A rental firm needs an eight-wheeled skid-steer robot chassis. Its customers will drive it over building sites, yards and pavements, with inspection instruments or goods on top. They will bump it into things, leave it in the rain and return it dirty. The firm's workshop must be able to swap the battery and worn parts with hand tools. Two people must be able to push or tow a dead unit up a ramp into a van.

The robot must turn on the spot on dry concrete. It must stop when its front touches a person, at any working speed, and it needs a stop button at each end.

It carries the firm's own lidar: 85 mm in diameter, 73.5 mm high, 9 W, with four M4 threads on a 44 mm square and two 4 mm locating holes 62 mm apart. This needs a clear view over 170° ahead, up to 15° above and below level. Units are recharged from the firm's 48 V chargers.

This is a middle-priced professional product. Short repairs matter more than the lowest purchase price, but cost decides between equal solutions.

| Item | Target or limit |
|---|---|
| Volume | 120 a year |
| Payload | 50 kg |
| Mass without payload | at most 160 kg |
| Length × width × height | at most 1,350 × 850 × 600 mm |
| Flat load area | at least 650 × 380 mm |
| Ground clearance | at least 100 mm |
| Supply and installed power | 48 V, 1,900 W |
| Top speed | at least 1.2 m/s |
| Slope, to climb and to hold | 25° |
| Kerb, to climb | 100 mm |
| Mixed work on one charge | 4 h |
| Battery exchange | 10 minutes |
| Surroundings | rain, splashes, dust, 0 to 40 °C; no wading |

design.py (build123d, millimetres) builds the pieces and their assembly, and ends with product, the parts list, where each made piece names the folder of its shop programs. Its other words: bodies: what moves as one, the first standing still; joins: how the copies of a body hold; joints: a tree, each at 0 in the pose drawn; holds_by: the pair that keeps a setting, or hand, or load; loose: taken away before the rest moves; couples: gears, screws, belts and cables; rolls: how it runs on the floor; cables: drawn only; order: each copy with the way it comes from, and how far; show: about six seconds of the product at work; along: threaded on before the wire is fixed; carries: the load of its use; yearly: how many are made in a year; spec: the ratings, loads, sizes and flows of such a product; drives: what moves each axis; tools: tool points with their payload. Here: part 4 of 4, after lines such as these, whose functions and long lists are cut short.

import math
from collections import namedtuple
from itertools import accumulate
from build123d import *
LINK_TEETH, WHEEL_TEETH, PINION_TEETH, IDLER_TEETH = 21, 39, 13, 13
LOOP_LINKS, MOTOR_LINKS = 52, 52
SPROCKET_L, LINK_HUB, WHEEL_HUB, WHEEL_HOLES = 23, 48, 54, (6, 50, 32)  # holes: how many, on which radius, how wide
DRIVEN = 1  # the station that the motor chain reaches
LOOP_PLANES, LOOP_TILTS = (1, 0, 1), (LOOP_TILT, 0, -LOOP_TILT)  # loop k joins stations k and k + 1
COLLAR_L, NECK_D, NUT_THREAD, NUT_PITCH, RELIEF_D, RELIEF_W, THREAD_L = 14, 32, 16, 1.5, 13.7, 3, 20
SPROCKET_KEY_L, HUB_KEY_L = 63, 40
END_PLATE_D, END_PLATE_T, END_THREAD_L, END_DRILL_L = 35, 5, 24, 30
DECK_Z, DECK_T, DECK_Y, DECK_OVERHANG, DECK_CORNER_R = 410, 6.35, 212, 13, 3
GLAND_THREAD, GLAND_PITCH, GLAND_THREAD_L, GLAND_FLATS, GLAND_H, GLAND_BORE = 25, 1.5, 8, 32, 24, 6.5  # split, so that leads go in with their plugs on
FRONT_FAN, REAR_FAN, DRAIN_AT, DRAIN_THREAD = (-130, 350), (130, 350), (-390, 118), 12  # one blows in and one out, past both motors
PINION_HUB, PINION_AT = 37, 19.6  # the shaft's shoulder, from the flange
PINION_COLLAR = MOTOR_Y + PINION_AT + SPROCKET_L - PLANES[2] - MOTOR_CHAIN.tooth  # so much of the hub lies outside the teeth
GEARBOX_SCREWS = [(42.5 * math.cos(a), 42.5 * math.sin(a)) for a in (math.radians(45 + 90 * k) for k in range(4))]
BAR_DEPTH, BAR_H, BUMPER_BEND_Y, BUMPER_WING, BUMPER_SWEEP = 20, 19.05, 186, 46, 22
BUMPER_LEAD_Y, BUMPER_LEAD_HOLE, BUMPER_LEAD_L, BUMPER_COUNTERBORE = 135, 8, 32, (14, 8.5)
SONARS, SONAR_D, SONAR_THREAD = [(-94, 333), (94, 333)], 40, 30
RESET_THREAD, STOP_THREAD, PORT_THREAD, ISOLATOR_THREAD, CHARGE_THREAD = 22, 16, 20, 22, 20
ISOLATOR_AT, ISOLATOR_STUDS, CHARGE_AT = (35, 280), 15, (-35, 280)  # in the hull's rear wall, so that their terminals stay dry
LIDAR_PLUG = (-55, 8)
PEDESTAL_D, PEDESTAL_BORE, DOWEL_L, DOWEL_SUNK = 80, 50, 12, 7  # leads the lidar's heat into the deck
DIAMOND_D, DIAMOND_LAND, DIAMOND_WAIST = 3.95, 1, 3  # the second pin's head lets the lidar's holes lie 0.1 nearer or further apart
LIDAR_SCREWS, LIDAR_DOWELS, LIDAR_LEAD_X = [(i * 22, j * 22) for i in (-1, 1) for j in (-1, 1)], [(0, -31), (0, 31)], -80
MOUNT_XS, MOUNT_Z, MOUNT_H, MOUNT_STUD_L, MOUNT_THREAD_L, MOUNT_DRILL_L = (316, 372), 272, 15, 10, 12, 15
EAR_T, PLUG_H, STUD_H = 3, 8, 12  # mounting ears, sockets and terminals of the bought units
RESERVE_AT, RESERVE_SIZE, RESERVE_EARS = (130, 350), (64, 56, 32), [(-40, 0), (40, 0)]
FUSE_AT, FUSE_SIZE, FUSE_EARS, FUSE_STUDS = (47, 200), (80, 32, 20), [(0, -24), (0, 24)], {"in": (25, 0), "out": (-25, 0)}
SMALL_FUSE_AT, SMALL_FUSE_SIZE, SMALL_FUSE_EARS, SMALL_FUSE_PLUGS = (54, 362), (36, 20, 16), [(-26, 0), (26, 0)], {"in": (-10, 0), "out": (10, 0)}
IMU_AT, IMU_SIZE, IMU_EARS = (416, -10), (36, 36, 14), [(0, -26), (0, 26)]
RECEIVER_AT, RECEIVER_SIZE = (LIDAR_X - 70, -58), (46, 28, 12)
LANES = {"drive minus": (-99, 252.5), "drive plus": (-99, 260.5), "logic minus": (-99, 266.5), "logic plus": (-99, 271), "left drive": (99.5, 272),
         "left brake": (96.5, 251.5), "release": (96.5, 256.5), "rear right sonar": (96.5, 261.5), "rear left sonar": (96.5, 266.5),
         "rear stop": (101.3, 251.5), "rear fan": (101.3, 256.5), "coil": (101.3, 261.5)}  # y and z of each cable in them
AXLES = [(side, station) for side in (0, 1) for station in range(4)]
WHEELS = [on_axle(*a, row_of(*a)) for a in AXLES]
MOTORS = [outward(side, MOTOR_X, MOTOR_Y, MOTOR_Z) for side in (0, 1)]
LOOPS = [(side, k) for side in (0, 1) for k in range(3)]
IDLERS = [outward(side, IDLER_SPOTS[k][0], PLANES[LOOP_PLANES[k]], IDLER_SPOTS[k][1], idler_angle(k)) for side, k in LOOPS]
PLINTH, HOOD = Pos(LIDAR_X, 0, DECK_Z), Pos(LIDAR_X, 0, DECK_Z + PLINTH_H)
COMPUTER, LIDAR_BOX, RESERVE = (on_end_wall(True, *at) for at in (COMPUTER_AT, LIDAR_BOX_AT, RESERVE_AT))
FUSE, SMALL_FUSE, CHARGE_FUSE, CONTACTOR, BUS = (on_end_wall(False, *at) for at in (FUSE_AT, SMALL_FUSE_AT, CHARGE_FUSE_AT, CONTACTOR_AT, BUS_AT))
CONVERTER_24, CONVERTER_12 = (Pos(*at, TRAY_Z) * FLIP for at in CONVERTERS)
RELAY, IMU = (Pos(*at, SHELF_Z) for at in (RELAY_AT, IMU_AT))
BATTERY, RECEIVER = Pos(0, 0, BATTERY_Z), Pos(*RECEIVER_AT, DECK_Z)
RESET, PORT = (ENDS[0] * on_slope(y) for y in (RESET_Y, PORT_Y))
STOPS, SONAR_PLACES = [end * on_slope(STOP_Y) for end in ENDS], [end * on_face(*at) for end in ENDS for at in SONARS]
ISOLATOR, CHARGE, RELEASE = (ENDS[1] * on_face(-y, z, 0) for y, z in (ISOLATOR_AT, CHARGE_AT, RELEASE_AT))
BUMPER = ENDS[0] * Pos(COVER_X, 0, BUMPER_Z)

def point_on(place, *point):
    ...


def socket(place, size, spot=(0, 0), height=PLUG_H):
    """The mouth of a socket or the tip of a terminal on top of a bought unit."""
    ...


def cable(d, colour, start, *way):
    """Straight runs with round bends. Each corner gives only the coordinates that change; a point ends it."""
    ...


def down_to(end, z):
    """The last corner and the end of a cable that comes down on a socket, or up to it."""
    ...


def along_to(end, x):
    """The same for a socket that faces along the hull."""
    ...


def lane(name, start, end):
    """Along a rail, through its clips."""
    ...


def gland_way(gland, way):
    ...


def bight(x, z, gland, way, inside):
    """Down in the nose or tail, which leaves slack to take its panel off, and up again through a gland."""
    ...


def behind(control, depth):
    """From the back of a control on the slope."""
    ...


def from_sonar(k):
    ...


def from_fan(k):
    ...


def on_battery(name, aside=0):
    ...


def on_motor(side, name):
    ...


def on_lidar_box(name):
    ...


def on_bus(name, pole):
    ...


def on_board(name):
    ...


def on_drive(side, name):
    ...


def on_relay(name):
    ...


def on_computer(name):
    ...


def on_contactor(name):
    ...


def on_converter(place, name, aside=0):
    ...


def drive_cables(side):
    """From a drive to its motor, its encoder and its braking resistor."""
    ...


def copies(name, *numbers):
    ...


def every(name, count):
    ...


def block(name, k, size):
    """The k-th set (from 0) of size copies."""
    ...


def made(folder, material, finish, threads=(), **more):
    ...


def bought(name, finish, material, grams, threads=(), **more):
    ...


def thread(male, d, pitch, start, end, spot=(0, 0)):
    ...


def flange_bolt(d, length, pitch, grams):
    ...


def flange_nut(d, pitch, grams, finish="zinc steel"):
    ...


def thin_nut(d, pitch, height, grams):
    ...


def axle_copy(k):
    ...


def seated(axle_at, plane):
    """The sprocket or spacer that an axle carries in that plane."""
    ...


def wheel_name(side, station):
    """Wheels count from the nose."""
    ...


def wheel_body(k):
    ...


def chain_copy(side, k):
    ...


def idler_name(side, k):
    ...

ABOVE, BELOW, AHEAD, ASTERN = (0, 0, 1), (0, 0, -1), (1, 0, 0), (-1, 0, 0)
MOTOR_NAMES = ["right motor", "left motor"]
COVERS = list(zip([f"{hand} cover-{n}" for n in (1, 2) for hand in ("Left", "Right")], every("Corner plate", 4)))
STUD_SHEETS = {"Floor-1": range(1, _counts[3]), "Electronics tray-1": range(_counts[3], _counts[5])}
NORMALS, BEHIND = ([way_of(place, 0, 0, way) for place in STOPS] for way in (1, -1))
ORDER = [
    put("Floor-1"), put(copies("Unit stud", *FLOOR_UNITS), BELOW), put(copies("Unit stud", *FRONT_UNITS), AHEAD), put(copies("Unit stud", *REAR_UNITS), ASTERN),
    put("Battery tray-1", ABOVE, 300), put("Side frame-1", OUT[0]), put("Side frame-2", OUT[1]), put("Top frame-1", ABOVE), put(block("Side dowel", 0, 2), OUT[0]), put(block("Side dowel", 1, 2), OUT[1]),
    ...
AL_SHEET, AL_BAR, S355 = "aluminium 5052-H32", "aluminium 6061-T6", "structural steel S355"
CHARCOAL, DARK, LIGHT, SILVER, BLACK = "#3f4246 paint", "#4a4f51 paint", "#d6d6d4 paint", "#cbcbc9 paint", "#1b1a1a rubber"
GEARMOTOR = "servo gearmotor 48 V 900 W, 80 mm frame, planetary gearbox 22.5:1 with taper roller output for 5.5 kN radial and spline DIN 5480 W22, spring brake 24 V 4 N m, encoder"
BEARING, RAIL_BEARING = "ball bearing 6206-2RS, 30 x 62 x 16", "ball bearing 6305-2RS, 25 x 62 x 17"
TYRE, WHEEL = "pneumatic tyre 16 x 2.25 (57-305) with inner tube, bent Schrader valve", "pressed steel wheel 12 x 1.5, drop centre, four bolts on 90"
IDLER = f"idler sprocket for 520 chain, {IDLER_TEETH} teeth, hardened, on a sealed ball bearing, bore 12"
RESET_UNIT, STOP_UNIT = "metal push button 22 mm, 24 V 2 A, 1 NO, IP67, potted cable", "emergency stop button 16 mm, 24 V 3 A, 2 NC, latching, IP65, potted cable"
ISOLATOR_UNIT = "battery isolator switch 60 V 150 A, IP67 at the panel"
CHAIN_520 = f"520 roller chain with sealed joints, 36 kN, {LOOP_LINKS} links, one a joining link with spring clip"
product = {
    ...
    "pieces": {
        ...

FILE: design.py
        "Battery tray": made("battery_tray", AL_SHEET, DARK),
        "Battery strap": made("battery_strap", AL_BAR, "aluminium"),
        "Battery pad": made("battery_pad", "foam", "black foam"),
        "Electronics tray": made("electronics_tray", AL_SHEET, "aluminium"),
        "Controller board": made("controller_board", "FR4", "green"),
        "Tyre": bought(TYRE, BLACK, "rubber", 1100),
        "Inner tube": bought(TYRE, BLACK, "butyl rubber", 230, flexible=True),
        "Rim tape": bought("rim tape for a 12 inch rim", BLACK, "rubber", 12, flexible=True),
        "Rim": bought(WHEEL, SILVER, "steel", 830),
        "Wheel disc": bought(WHEEL, SILVER, "steel", 1170),
        "Rail bearing outer ring": bought(RAIL_BEARING, "bright steel", "bearing steel", 160),
        "Rail bearing inner ring": bought(RAIL_BEARING, "bright steel", "bearing steel", 70),
        "Bearing outer ring": bought(BEARING, "bright steel", "bearing steel", 135),
        "Bearing inner ring": bought(BEARING, "bright steel", "bearing steel", 65),
        "Shaft seal": bought("rotary shaft seal 40 x 62 x 7, type AS, nbr", BLACK, "rubber", 27),
        "Circlip": bought("bore circlip DIN 472 62 x 2, groove 65 x 2.15", "blackened spring steel", "spring steel", 12, flexible=True),
        "Hub key": bought(f"round-ended key 8 x 7 x {HUB_KEY_L}, DIN 6885", "bright steel", "steel C45", 17),
        "Sprocket key": bought(f"square-ended key 8 x 7 x {SPROCKET_KEY_L}, DIN 6885 B", "bright steel", "steel C45", 27),
        # Stock sprockets are longer: the supplier turns their hubs down, and bores and keys them.
        "Link sprocket": bought(f"sprocket for 520 chain, {LINK_TEETH} teeth, hardened, hub turned to {LINK_HUB} x {SPROCKET_L}, bore 30 F8 with lead-ins, two keyways 8", "steel", "steel C45", 470),
        "Drive sprocket": bought(f"sprocket for 428 chain, {WHEEL_TEETH} teeth, hardened, hub turned to {WHEEL_HUB} x {SPROCKET_L}, bore 30 F8 with lead-ins, two keyways 8", "steel", "steel C45", 930),
        "Pinion": bought(f"sprocket for 428 chain, {PINION_TEETH} teeth, hardened, {SPROCKET_L} long, teeth {PINION_COLLAR:.1f} from one end, spline DIN 5480 N22", "steel", "steel 16MnCr5", 170),
        "Idler sprocket": bought(IDLER, "steel", "steel C45", 190),
        "Idler race": bought(IDLER, "bright steel", "bearing steel", 15),
        "Link chain": bought(CHAIN_520, "grey steel", "steel", 760),
        "Middle chain": bought(CHAIN_520, "grey steel", "steel", 760),
        "Motor chain": bought(f"428 roller chain with sealed joints, 33 kN, {MOTOR_LINKS} links, one a joining link with spring clip", "grey steel", "steel", 560),
        "Gearmotor case": bought(GEARMOTOR, "black paint", "aluminium", 6700, [thread(False, 6, 1, 0, -14, spot) for spot in GEARBOX_SCREWS]),
        "Gearmotor output": bought(GEARMOTOR, "bright steel", "steel", 380, [thread(False, 10, 1.5, PINION_AT + SPROCKET_L - 1, PINION_AT + SPROCKET_L - 1 - END_THREAD_L)]),
        "Battery": bought("lithium iron phosphate battery 48 V 30 Ah, 100 A, 150 A for 10 s, with protection board (BMS), thermistor, keyed plugs and two handles", "#26354f plastic", "ABS", 14000),
        "Reserve battery": bought("buffer module 24 V 2 A, NiMH cells of 0.6 Ah with their own charger and fuse", "black plastic", "ABS", 280),
        "Servo drive": bought("servo drive 48 V 18 A, 63 A peak, CAN, safe torque off, potential-free brake output with its own supply pin, chopper", "#2b2d30 paint", "aluminium", 550),
        "Braking resistor": bought("braking resistor 3.3 ohm 400 W, aluminium housed, with thermal cut-out", "aluminium", "aluminium", 550),
        "Computer": bought("fanless computer 12 V 25 W, Ethernet, USB, CAN", "black anodised aluminium", "aluminium", 800),
        "Lidar box": bought("interface box for the lidar, 12 V 1 A fused inlet, Ethernet", "black plastic", "ABS", 70),
        "Fan": bought("fan 80 x 25, 24 V 4.5 W, 100 m3/h, IP55", "black plastic", "PBT", 90),
        "Fan filter": bought("louvred filter guard for an 80 mm fan, IP54", "black plastic", "ABS", 25),
        "Drain plug": bought("drain and breather plug M12 x 1.5, IP66", "nickel", "brass", 14, [thread(True, DRAIN_THREAD, 1.5, 0, -7)]),
        "Drain nut": thin_nut(DRAIN_THREAD, 1.5, 3, 2),
        "Tow eye": bought("eye bolt DIN 580 M8, zinc plated", "zinc steel", "steel C15", 47, [thread(True, 8, 1.25, -1, -13)]),
        "Main fuse": bought("fuse holder with fuse 58 V 80 A", "black plastic", "PA6", 90),
        "Logic fuse": bought("fuse holder with blade fuse 58 V 7.5 A", "black plastic", "PA6", 20),
        "Charge fuse": bought("fuse holder with blade fuse 58 V 10 A", "black plastic", "PA6", 20),
        "Contactor": bought("contactor 48 V 150 A, coil 24 V 4 W, with mirror contact and precharge resistor", "black plastic", "PA6", 350),
        "Bus block": bought("two-pole bus block 150 A, four studs a pole", "black plastic", "PA6", 200),
        "Logic converter": bought("DC-DC converter 48 V to 24 V 3 A, current limited", "aluminium", "aluminium", 240),
        "Computer converter": bought("DC-DC converter 48 V to 12 V 6 A", "aluminium", "aluminium", 240),
        "Safety relay": bought("configurable two-channel safety relay 24 V 3 W, for two stop buttons and a safety edge, with contactor feedback and three safe outputs", "yellow plastic", "PA6", 180),
        "Inertial unit": bought("inertial measurement unit 5 V 0.3 W, serial", "red anodised aluminium", "aluminium", 35),
        "Receiver": bought("radio receiver 2.4 GHz 5 V 0.5 W, S.BUS, potted", "black plastic", "ABS", 15),
        "Lidar": bought("lidar 16 lines, 12 V 9 W, Ethernet", "#0d0d12 plastic", "aluminium", 600, [thread(False, 4, 0.7, 0, 9, spot) for spot in LIDAR_SCREWS]),
        "Diamond pin": bought(f"diamond locating pin, {DIAMOND_D} x {DOWEL_L}, hardened", "bright steel", "steel", 1),
        "Sonar": bought("ultrasonic sensor M30, 5 V 0.1 W, IP67", "#1d1e20 plastic", "PBT", 45, [thread(True, SONAR_THREAD, 1.5, -1, -28)]),
        "Sonar nut": thin_nut(SONAR_THREAD, 1.5, 4, 14),
        "Reset switch": bought(RESET_UNIT, "stainless steel", "stainless steel", 28, [thread(True, RESET_THREAD, 1, -1, -16)]),
        "Reset button": bought(RESET_UNIT, "stainless steel", "stainless steel", 6),
        "Reset nut": thin_nut(RESET_THREAD, 1, 3, 4),
        "Release socket": bought("circular panel socket M22, three female contacts, 24 V 3 A, keyed so that no charger's plug fits, IP67 unmated, potted cable", "nickel", "zinc", 35, [thread(True, RESET_THREAD, 1, -1, -16)]),
        "Release nut": thin_nut(RESET_THREAD, 1, 3, 4),
        "Stop switch": bought(STOP_UNIT, "black plastic", "PA6", 14, [thread(True, STOP_THREAD, 1, -1, -9.5)]),
        "Stop mushroom": bought(STOP_UNIT, "#d8231c plastic", "PA6", 6),
        "Stop nut": thin_nut(STOP_THREAD, 1, 3, 3),
        "Service port": bought("USB panel socket M20, IP67, potted cable", "black plastic", "PA6", 12, [thread(True, PORT_THREAD, 1.5, -1, -22)]),
        "Port cap": bought("dust cap for the USB panel socket M20", "#d9c25a rubber", "rubber", 2),
        "Port nut": thin_nut(PORT_THREAD, 1.5, 3, 4),
        "Isolator": bought(ISOLATOR_UNIT, "black plastic", "PA6", 150, [thread(True, ISOLATOR_THREAD, 1.5, -1, 10)]),
        "Isolator spindle": bought(ISOLATOR_UNIT, "black plastic", "PA6", 2),
        "Isolator handle": bought("push-on handle for the isolator switch", "red plastic", "PA6", 7),
        "Isolator nut": thin_nut(ISOLATOR_THREAD, 1.5, 4, 8),
        "Charge socket": bought("circular panel socket M20, two female contacts, 250 V 10 A, IP67 unmated", "nickel", "zinc", 25, [thread(True, CHARGE_THREAD, 1.5, -1, 11)]),
        "Charge nut": thin_nut(CHARGE_THREAD, 1.5, 3, 4),
        "Safety edge": bought("pressure-sensitive safety edge 36 x 27 with two factory mitres, 24 V, 8k2 end resistor", "#201d1c rubber", "rubber EPDM", 250),
        "Edge carrier": bought("aluminium C rail 25 x 7 for a safety edge, mitred and drilled to order", "black anodised aluminium", "aluminium", 65),
        "Cable gland": bought("split cable gland without locknut, M25 x 1.5, for three ready-made cables of 3 to 6.5 mm", "black plastic", "PA6", 20, [thread(True, GLAND_THREAD, GLAND_PITCH, 0, -GLAND_THREAD_L)]),
        "Gland nut": thin_nut(GLAND_THREAD, GLAND_PITCH, 3.5, 11),
        "Rubber mount": bought("rubber buffer mount 15 x 15 M4, one stud and one tapped hole", BLACK, "rubber", 7, [thread(True, 4, 0.7, 0, -MOUNT_STUD_L), thread(False, 4, 0.7, MOUNT_H, MOUNT_H - 5)]),
        "Cable clip": bought("self-adhesive cable clip 27 x 11, nylon", "white plastic", "PA6", 3),
        "Axle nut": flange_nut(NUT_THREAD, NUT_PITCH, 48, "#948659 zinc steel"),
        "Unit nut": flange_nut(4, 0.7, 1.4),
        "Fan nut": flange_nut(4, 0.7, 1.4),
        "Wheel bolt": {**flange_bolt(10, 16, 1.5, 26), "finish": "#bdbdbb zinc steel"},  # a trade length, shorter than those of the standard
        "Post bolt": flange_bolt(8, 20, 1.25, 17),
        "Motor bolt": flange_bolt(8, 20, 1.25, 17),
        "Rail bolt": flange_bolt(8, 30, 1.25, 20),
        "Wall bolt": flange_bolt(8, 16, 1.25, 15),
        # The cover screws bear on plastic: they have a locking patch and are tightened lightly. The other screws in metal, the end screws above all, go in with threadlocker.
        # Side plates, housings, posts and tensioner brackets are bedded in flange sealant, which closes each screw hole of the hull from within; none of these screws is slackened in service.
        **{name: {"bought": size, **({"finish": "#c8c8c8 stainless steel"} if name == "Deck screw" else {})} for name, size in {
            "Housing screw": "ISO7380 M8x20", "End screw": "ISO7380 M10x25", "Side screw": "ISO7380 M6x16", "Bracket screw": "ISO7380 M6x16", "Rail screw": "ISO7380 M6x25", "Post screw": "ISO7380 M5x12",
            "Tray screw": "ISO7380 M4x6", "Board screw": "ISO7380 M3x6", "Cover screw": "ISO7380 M5x16", "Carrier screw": "ISO7380 M4x8",
            "Gearbox screw": "ISO4762 M6x16", "Strap screw": "ISO4762 M6x16", "Bumper screw": "ISO4762 M8x25", "Fan screw": "ISO4762 M4x40", "Plinth screw": "ISO4762 M5x16", "Hood screw": "ISO4762 M4x10",
            "Lidar screw": "ISO4762 M4x80", "Deck screw": "ISO10642 M6x16", "Member screw": "ISO10642 M4x10",
            "Jack screw": "ISO4017 M8x70", "Jack nut": "ISO4032 M8", "Short idler bolt": "ISO4017 M12x45", "Long idler bolt": "ISO4017 M12x65",
            "Unit stud": "STUD M4x12", "Clinch nut": "CLINCH M6", "Standoff": "STANDOFF M3x10", "Side dowel": "ISO2338 6x12",
            "Lidar dowel": "ISO2338 4x12", "Lidar washer": "NYLON M4", "Plinth washer": "NYLON M5", "Plinth insert": "INSERT M5x10", "Hood insert": "INSERT M4x8"}.items()},
    },
    "bodies": {
        "hull": ["Floor-1"],
        **{wheel_name(*a): wheel_body(k) for k, a in enumerate(AXLES)},
        **{name: [f"Gearmotor output-{n}", f"Pinion-{n}", f"End plate-{len(AXLES) + n}", f"End screw-{len(AXLES) + n}"] for n, name in enumerate(MOTOR_NAMES, 1)},
        **{idler_name(*loop): [f"Idler sprocket-{n}"] for n, loop in enumerate(LOOPS, 1)},
        "stop button": ["Stop mushroom-1"],
        "rear stop button": ["Stop mushroom-2"],
        "reset button": ["Reset button-1"],
        "isolator knob": ["Isolator spindle-1", "Isolator handle-1"],
        "port cap": ["Port cap-1"],
    },
    "joins": [
        *[[frame, other, "weld"] for frame in every("Side frame", 2) for other in ("Floor-1", "Top frame-1")], ["Top frame-1", "Floor-1", "weld"], ["Battery tray-1", "Floor-1", "weld"],  # TIG
        *[[f"Rim-{n}", f"Wheel disc-{n}", "weld"] for n in range(1, 9)],  # as the wheel's maker delivers it
        *[[stud_copy, sheet, "press"] for sheet, numbers in STUD_SHEETS.items() for stud_copy in copies("Unit stud", *numbers)],
        *[[nut, f"Cross member-{k + 1}", "press"] for k in range(4) for nut in block("Clinch nut", k, 2)],
        *[[standoff_copy, "Electronics tray-1", "press"] for standoff_copy in every("Standoff", 6)],
        *[[insert, "Lidar plinth-1", "press"] for insert in every("Plinth insert", 4)],
        *[[insert, "Lidar hood-1", "press"] for insert in every("Hood insert", 4)],
        ["Diamond pin-1", "Lidar pedestal-1", "glue"],  # anaerobic retaining compound with activator; the pin is turned square before it cures
        ["Lidar dowel-1", "Lidar pedestal-1", "press"],  # this and the next: m6 in H7
        *[[pin, f"Side frame-{side + 1}", "press"] for side in (0, 1) for pin in block("Side dowel", side, 2)],
        *[[f"Shaft seal-{n}", f"Bearing housing-{n}", "press"] for n in range(1, 9)],
        *[[f"{ring_name}-{k + 1}", axle_copy(k), "press"] for k in range(8) for ring_name in ("Bearing inner ring", "Rail bearing inner ring")],
        *[[f"Battery pad-{n}", f"Battery strap-{n}", "glue"] for n in (1, 2)], *[[plate, cover, "glue"] for cover, plate in COVERS],
        *[[clip, f"Inner rail-{side + 1}", "glue"] for side in (0, 1) for clip in block("Cable clip", side, 2)],
        ["Deck gasket-1", "Top frame-1", "glue"], ["Safety edge-1", "Edge carrier-1", "snap"], ["Receiver-1", "Deck-1", "glue"], ["Isolator handle-1", "Isolator spindle-1", "press"],
    ],
    "joints": [
        *[{"name": wheel_name(*a), "type": "hinge", "on": "hull", "moves": wheel_name(*a), "at": list(place.position), "axis": [0, 1, 0]} for a, place in zip(AXLES, WHEELS)],
        *[{"name": name, "type": "hinge", "on": "hull", "moves": name, "at": list(place.position), "axis": [0, 1, 0]} for name, place in zip(MOTOR_NAMES, MOTORS)],
        *[{"name": idler_name(*loop), "type": "hinge", "on": "hull", "moves": idler_name(*loop), "at": list(place.position), "axis": [0, 1, 0]} for loop, place in zip(LOOPS, IDLERS)],
        *[{"name": name, "type": "slide", "on": "hull", "moves": name + " button", "at": list(STOPS[k].position), "axis": BEHIND[k], "range": [0, 4], "holds_by": [f"Stop mushroom-{k + 1}", f"Stop switch-{k + 1}"]}
          for k, name in enumerate(("stop", "rear stop"))],
        {"name": "reset", "type": "slide", "on": "hull", "moves": "reset button", "at": list(RESET.position), "axis": BEHIND[0], "range": [0, 3], "holds_by": "hand"},  # it springs back
        {"name": "isolator", "type": "hinge", "on": "hull", "moves": "isolator knob", "at": list(ISOLATOR.position), "axis": list(AHEAD), "range": [0, 90], "holds_by": ["Isolator spindle-1", "Isolator-1"]},
        {"name": "cap", "type": "slide", "on": "hull", "moves": "port cap", "at": list(PORT.position), "axis": NORMALS[0], "range": [0, 30], "loose": True, "holds_by": ["Port cap-1", "Service port-1"]},
    ],
    "couples": [
        *[{"follows": wheel_name(side, far), "drive": wheel_name(side, near), "between": [seated((side, far), LOOP_PLANES[k]), seated((side, near), LOOP_PLANES[k])], "belt": chain_copy(side, k)}
          for side, k in LOOPS for near, far in [(k + 1, k) if k < DRIVEN else (k, k + 1)]],
        *[{"follows": idler_name(side, k), "drive": wheel_name(side, k), "between": [f"Idler sprocket-{n}", seated((side, k), LOOP_PLANES[k])], "belt": chain_copy(side, k), "crossed": True}
          for n, (side, k) in enumerate(LOOPS, 1)],
        *[{"follows": name, "drive": wheel_name(side, DRIVEN), "between": [f"Pinion-{side + 1}", f"Drive sprocket-{side + 1}"], "belt": f"Motor chain-{side + 1}"} for side, name in enumerate(MOTOR_NAMES)],
    ],
    # 36 N m rated, 119 peak and 191 rpm at the gearbox, through 13 to 39 teeth; the chain's loss of about 3 % is left out
    "drives": [{"joint": wheel_name(side, DRIVEN), "by": [f"Gearmotor case-{side + 1}", f"Gearmotor output-{side + 1}"], "rated": 108, "peak": 357, "speed": 382, "brake": True} for side in (0, 1)],
    "rolls": {"along": [1, 0, 0], "wheels": [[wheel_name(*a), f"Tyre-{k + 1}"] for k, a in enumerate(AXLES)]},
    "tools": [{"on": "Deck-1", "at": [0, 0, DECK_Z], "payload_kg": 50}],
    "carries": [{"on": ["Deck-1"], "newtons": 490}],
    # 48 V, 126 A peak: battery, 80 A fuse, isolator, contactor, bus block, both servo drives (16 mm2); each drive's chopper feeds its own braking resistor, up to 950 W.
    # 48 V, 4 A: from the isolator's side of the contactor through the 7.5 A fuse to both converters.
    # 55 V, 8 A: from the charge socket through the 10 A fuse to the charge port of the battery's protection board.
    # 24 V, 3 A: logic converter to the controller board, which passes it on to the safety relay, the drives' logic, both fans and the reserve battery's charger.
    # 24 V, 1 A, for the brakes: from a safe output of the relay through each drive's brake output, or from the reserve battery through the release switch; diodes on the board join the two.
    # A two-way suppressor on the board quenches each brake's coil, which has no freewheel diode, so that it closes within the safety edge's travel.
    # 12 V, 6 A: computer converter to the computer, and to the interface box, which feeds the lidar and passes its Ethernet on to the computer.
    # 5 V, 0.5 A: the board's regulator to the four sonars, the inertial unit and the receiver.
    # Each drive reaches its motor and its encoder by a cable each, and the board by one for CAN, 24 V, safe torque off and the brake's supply and output. The computer is on the same CAN bus, which the board terminates.
    # Both stop buttons and the safety edge go to the safety relay. It drops the contactor, whose mirror contact it watches, safe torque off and the brakes' supply, so that the brakes close.
    # The reset button and the release switch, which plugs in on a lead, reach the relay by way of the board. The switch has two make contacts: one opens the brakes, the other keeps the relay off.
    # While it is held, the robot can be pushed or winched, also with its battery flat or isolated.
    # The edge's travel stops the robot from 0.3 m/s; the controller holds it to that in reverse, and when lidar or sonars find anything within 1 m.
    # On the board, sockets of one series and pin count have one pin-out, so that a lead fits none where it does harm.
    "cables": [
        cable(7, "red", on_battery("plus"), dict(z=332), dict(x=-179.5, y=72), dict(z=200), *along_to(socket(FUSE, FUSE_SIZE, FUSE_STUDS["in"], STUD_H), -360)),
        cable(7, "red", socket(FUSE, FUSE_SIZE, FUSE_STUDS["out"], STUD_H), dict(x=-366), *along_to(point_on(ISOLATOR, 0, -ISOLATOR_STUDS, -46), -366)),
        cable(7, "red", point_on(ISOLATOR, 0, ISOLATOR_STUDS, -46), dict(x=-340), *along_to(on_contactor("in"), -340)),
        cable(7, "red", on_contactor("out"), dict(x=-340), *along_to(on_bus("feed", 1), -350)),
        cable(7, "black", on_battery("minus"), dict(z=332), dict(x=-179.5, y=-12), dict(z=200), dict(x=-310), *along_to(on_bus("feed", -1), -360)),
        cable(7, "red", on_bus("left drive", 1), dict(x=-375), dict(x=-310, y=on_drive(1, "plus").Y, z=250), dict(x=-255), *down_to(on_drive(1, "plus"), 235)),
        cable(7, "black", on_bus("left drive", -1), dict(x=-375), dict(x=-320, y=on_drive(1, "minus").Y), *down_to(on_drive(1, "minus"), 200)),
        cable(7, "red", on_bus("right drive", 1), dict(x=-365), *lane("drive plus", -290, on_drive(0, "plus").X), *down_to(on_drive(0, "plus"), LANES["drive plus"][1])),
        cable(7, "black", on_bus("right drive", -1), dict(x=-350), *lane("drive minus", -265, 185), dict(x=192, y=on_drive(0, "minus").Y), *down_to(on_drive(0, "minus"), 200)),
        *drive_cables(0), *drive_cables(1),
        cable(3, "red", point_on(CHARGE, 0, 5.5, -16), dict(x=-392), dict(y=-70, z=300), *along_to(socket(CHARGE_FUSE, SMALL_FUSE_SIZE, SMALL_FUSE_PLUGS["in"]), -385)),
        cable(3, "red", socket(CHARGE_FUSE, SMALL_FUSE_SIZE, SMALL_FUSE_PLUGS["out"]), dict(x=-365), dict(x=-310, y=-78, z=281), dict(x=-179.5), dict(z=322), *down_to(on_battery("charge", -3), 322)),
        cable(3, "black", point_on(CHARGE, 0, -5.5, -16), dict(x=-378), dict(x=-360, y=-72, z=281), dict(x=-179.5), dict(z=322), *down_to(on_battery("charge", 3), 322)),
        cable(3, "red", on_contactor("in") + (-5, 4, 0), dict(y=44), *along_to(socket(SMALL_FUSE, SMALL_FUSE_SIZE, SMALL_FUSE_PLUGS["in"]), -385)),
        cable(3, "red", socket(SMALL_FUSE, SMALL_FUSE_SIZE, SMALL_FUSE_PLUGS["out"]), dict(x=-322), dict(y=-90), *lane("logic plus", -305, 296), *down_to(on_converter(CONVERTER_24, "in", 6), 232)),
        cable(3, "black", on_bus("converters", -1), dict(x=-340), dict(x=-330, z=LANES["logic minus"][1]), *lane("logic minus", -285, 284), *down_to(on_converter(CONVERTER_24, "in"), 224)),
        cable(5, "grey", on_converter(CONVERTER_24, "in", -6), dict(z=232), *down_to(on_converter(CONVERTER_12, "in"), 232)),
        cable(5, "grey", on_converter(CONVERTER_24, "out"), dict(z=236), dict(x=400, y=-80), dict(x=446, y=-116), dict(z=335), *down_to(on_board("supply"), 335)),
        cable(5, "grey", on_converter(CONVERTER_12, "out", 5), dict(z=220), *along_to(on_computer("power"), 410)),
        cable(5, "grey", on_converter(CONVERTER_12, "out", -5), dict(z=236), dict(x=443, y=95), dict(z=364), *along_to(on_lidar_box("power"), 425)),
        cable(6, "blue", on_lidar_box("computer"), dict(x=418), dict(y=-60, z=345), dict(x=446, y=-84, z=345), dict(z=205), dict(x=400), *along_to(on_computer("lidar"), 400)),
        cable(4, "violet", on_computer("board"), dict(x=418), dict(x=412, y=-94), dict(x=446, y=-107), dict(z=354), *down_to(on_board("computer"), 354)),
        cable(6, "violet", on_drive(0, "control"), dict(z=345), *down_to(on_board("right drive"), 345)),
        cable(6, "violet", on_drive(1, "control"), dict(z=LANES["left drive"][1]), *lane("left drive", -245, 280), dict(z=372), *down_to(on_board("left drive"), 372)),
        cable(4, "grey", on_board("right brake"), dict(z=326), dict(x=289), dict(z=255), dict(y=on_motor(0, "brake").Y), *down_to(on_motor(0, "brake"), 255)),
        cable(4, "grey", on_motor(1, "brake"), dict(z=LANES["left brake"][1]), dict(x=-200), *lane("left brake", -200, 301), dict(z=326), dict(y=-20), *down_to(on_board("left brake"), 326)),
        cable(4, "grey", point_on(RELEASE, 0, 0, -30), dict(x=-385), dict(x=-350, y=45, z=LANES["release"][1]), *lane("release", -305, 296), dict(z=336), dict(y=0), *down_to(on_board("release"), 336)),
        cable(4, "grey", socket(RESERVE, RESERVE_SIZE), dict(x=420), *down_to(on_board("reserve"), 350)),
        cable(6, "yellow", on_board("relay"), dict(z=345), *down_to(on_relay("board"), 345)),
        cable(3, "grey", on_board("imu"), dict(z=324), *down_to(socket(IMU, IMU_SIZE), 324)),
        cable(4, "yellow", on_contactor("coil"), dict(x=-312), dict(y=LANES["coil"][0]), *lane("coil", -312, 286), dict(z=372), *down_to(on_relay("coil"), 372)),
        cable(3, "black", *from_fan(0), *down_to(on_board("front fan"), 368)),
        cable(3, "black", *from_fan(1), dict(x=-375), *lane("rear fan", -340, 296), dict(z=356), *down_to(on_board("rear fan"), 356)),
        cable(4, "yellow", *behind(STOPS[0], 30), *bight(508, 250, 0, 1, 444), dict(y=0, z=340), *down_to(on_relay("stop"), 340)),
        cable(4, "grey", *behind(RESET, 30), *bight(522, 235, 0, 0, 420), *down_to(on_board("reset"), 327)),
        cable(4, "black", *from_sonar(0), *bight(515, 225, 0, 2, 420), *down_to(on_board("right sonar"), 320)),
        cable(4, "black", *from_sonar(1), *bight(515, 250, 1, 0, 430), *down_to(on_board("left sonar"), 327)),
        cable(4, "yellow", point_on(BUMPER, BAR_DEPTH - BUMPER_LEAD_L, BUMPER_LEAD_Y, 0), dict(x=522), *bight(522, 225, 1, 2, 442), dict(x=434, z=346), *down_to(on_relay("edge"), 346)),
        cable(4, "black", *behind(PORT, 22), *bight(508, 237, 1, 1, 444), dict(y=72, z=303), dict(x=451, y=95, z=300), dict(z=220), dict(x=412), *along_to(on_computer("port"), 412)),
        cable(4, "yellow", *behind(STOPS[1], 30), dict(x=-452, y=-68, z=320), *bight(-467, 215, 2, 1, -385), *lane("rear stop", -338, 301), dict(z=342), *down_to(on_relay("rear stop"), 342)),
        cable(4, "black", *from_sonar(2), *bight(-474, 240, 2, 2, -380), dict(x=-345, y=70, z=280), *lane("rear left sonar", -280, 286), dict(z=362), *down_to(on_board("rear left sonar"), 362)),
        cable(4, "black", *from_sonar(3), *bight(-474, 205, 2, 0, -365), *lane("rear right sonar", -318, 291), dict(z=350), *down_to(on_board("rear right sonar"), 350)),
        cable(4, "black", socket(RECEIVER, RECEIVER_SIZE), dict(z=448), dict(x=gland_way(3, 1).X, y=gland_way(3, 1).Y), dict(z=387), dict(y=-140), dict(x=380), *down_to(on_board("receiver"), 380)),
        cable(6, "black", point_on(HOOD, LIDAR_PLUG[0], 0, LIDAR_PLUG[1]), dict(x=gland_way(3, 0).X, y=gland_way(3, 0).Y), dict(z=380), dict(y=150), dict(x=395), dict(y=-22, z=374), *along_to(on_lidar_box("lidar"), 430)),
    ],
    "order": ORDER,
    "show": [
        {"move": {"roll": 1400}, "seconds": 2.5},
        {"move": {"stop": 4}, "seconds": 0.4},
        {"move": {"stop": 0}, "seconds": 0.3},
        {"move": {"reset": 3}, "seconds": 0.3},
        {"move": {"reset": 0}, "seconds": 0.3},
        {"move": {"roll": 0}, "seconds": 2.5},
    ],
    "spec": {"size": [1188, 748, 553], "grams": 125000, "volts": 48, "watts": 1900,
             "loads": [{"joint": wheel_name(0, DRIVEN), "newton_metres": 357}]},
}
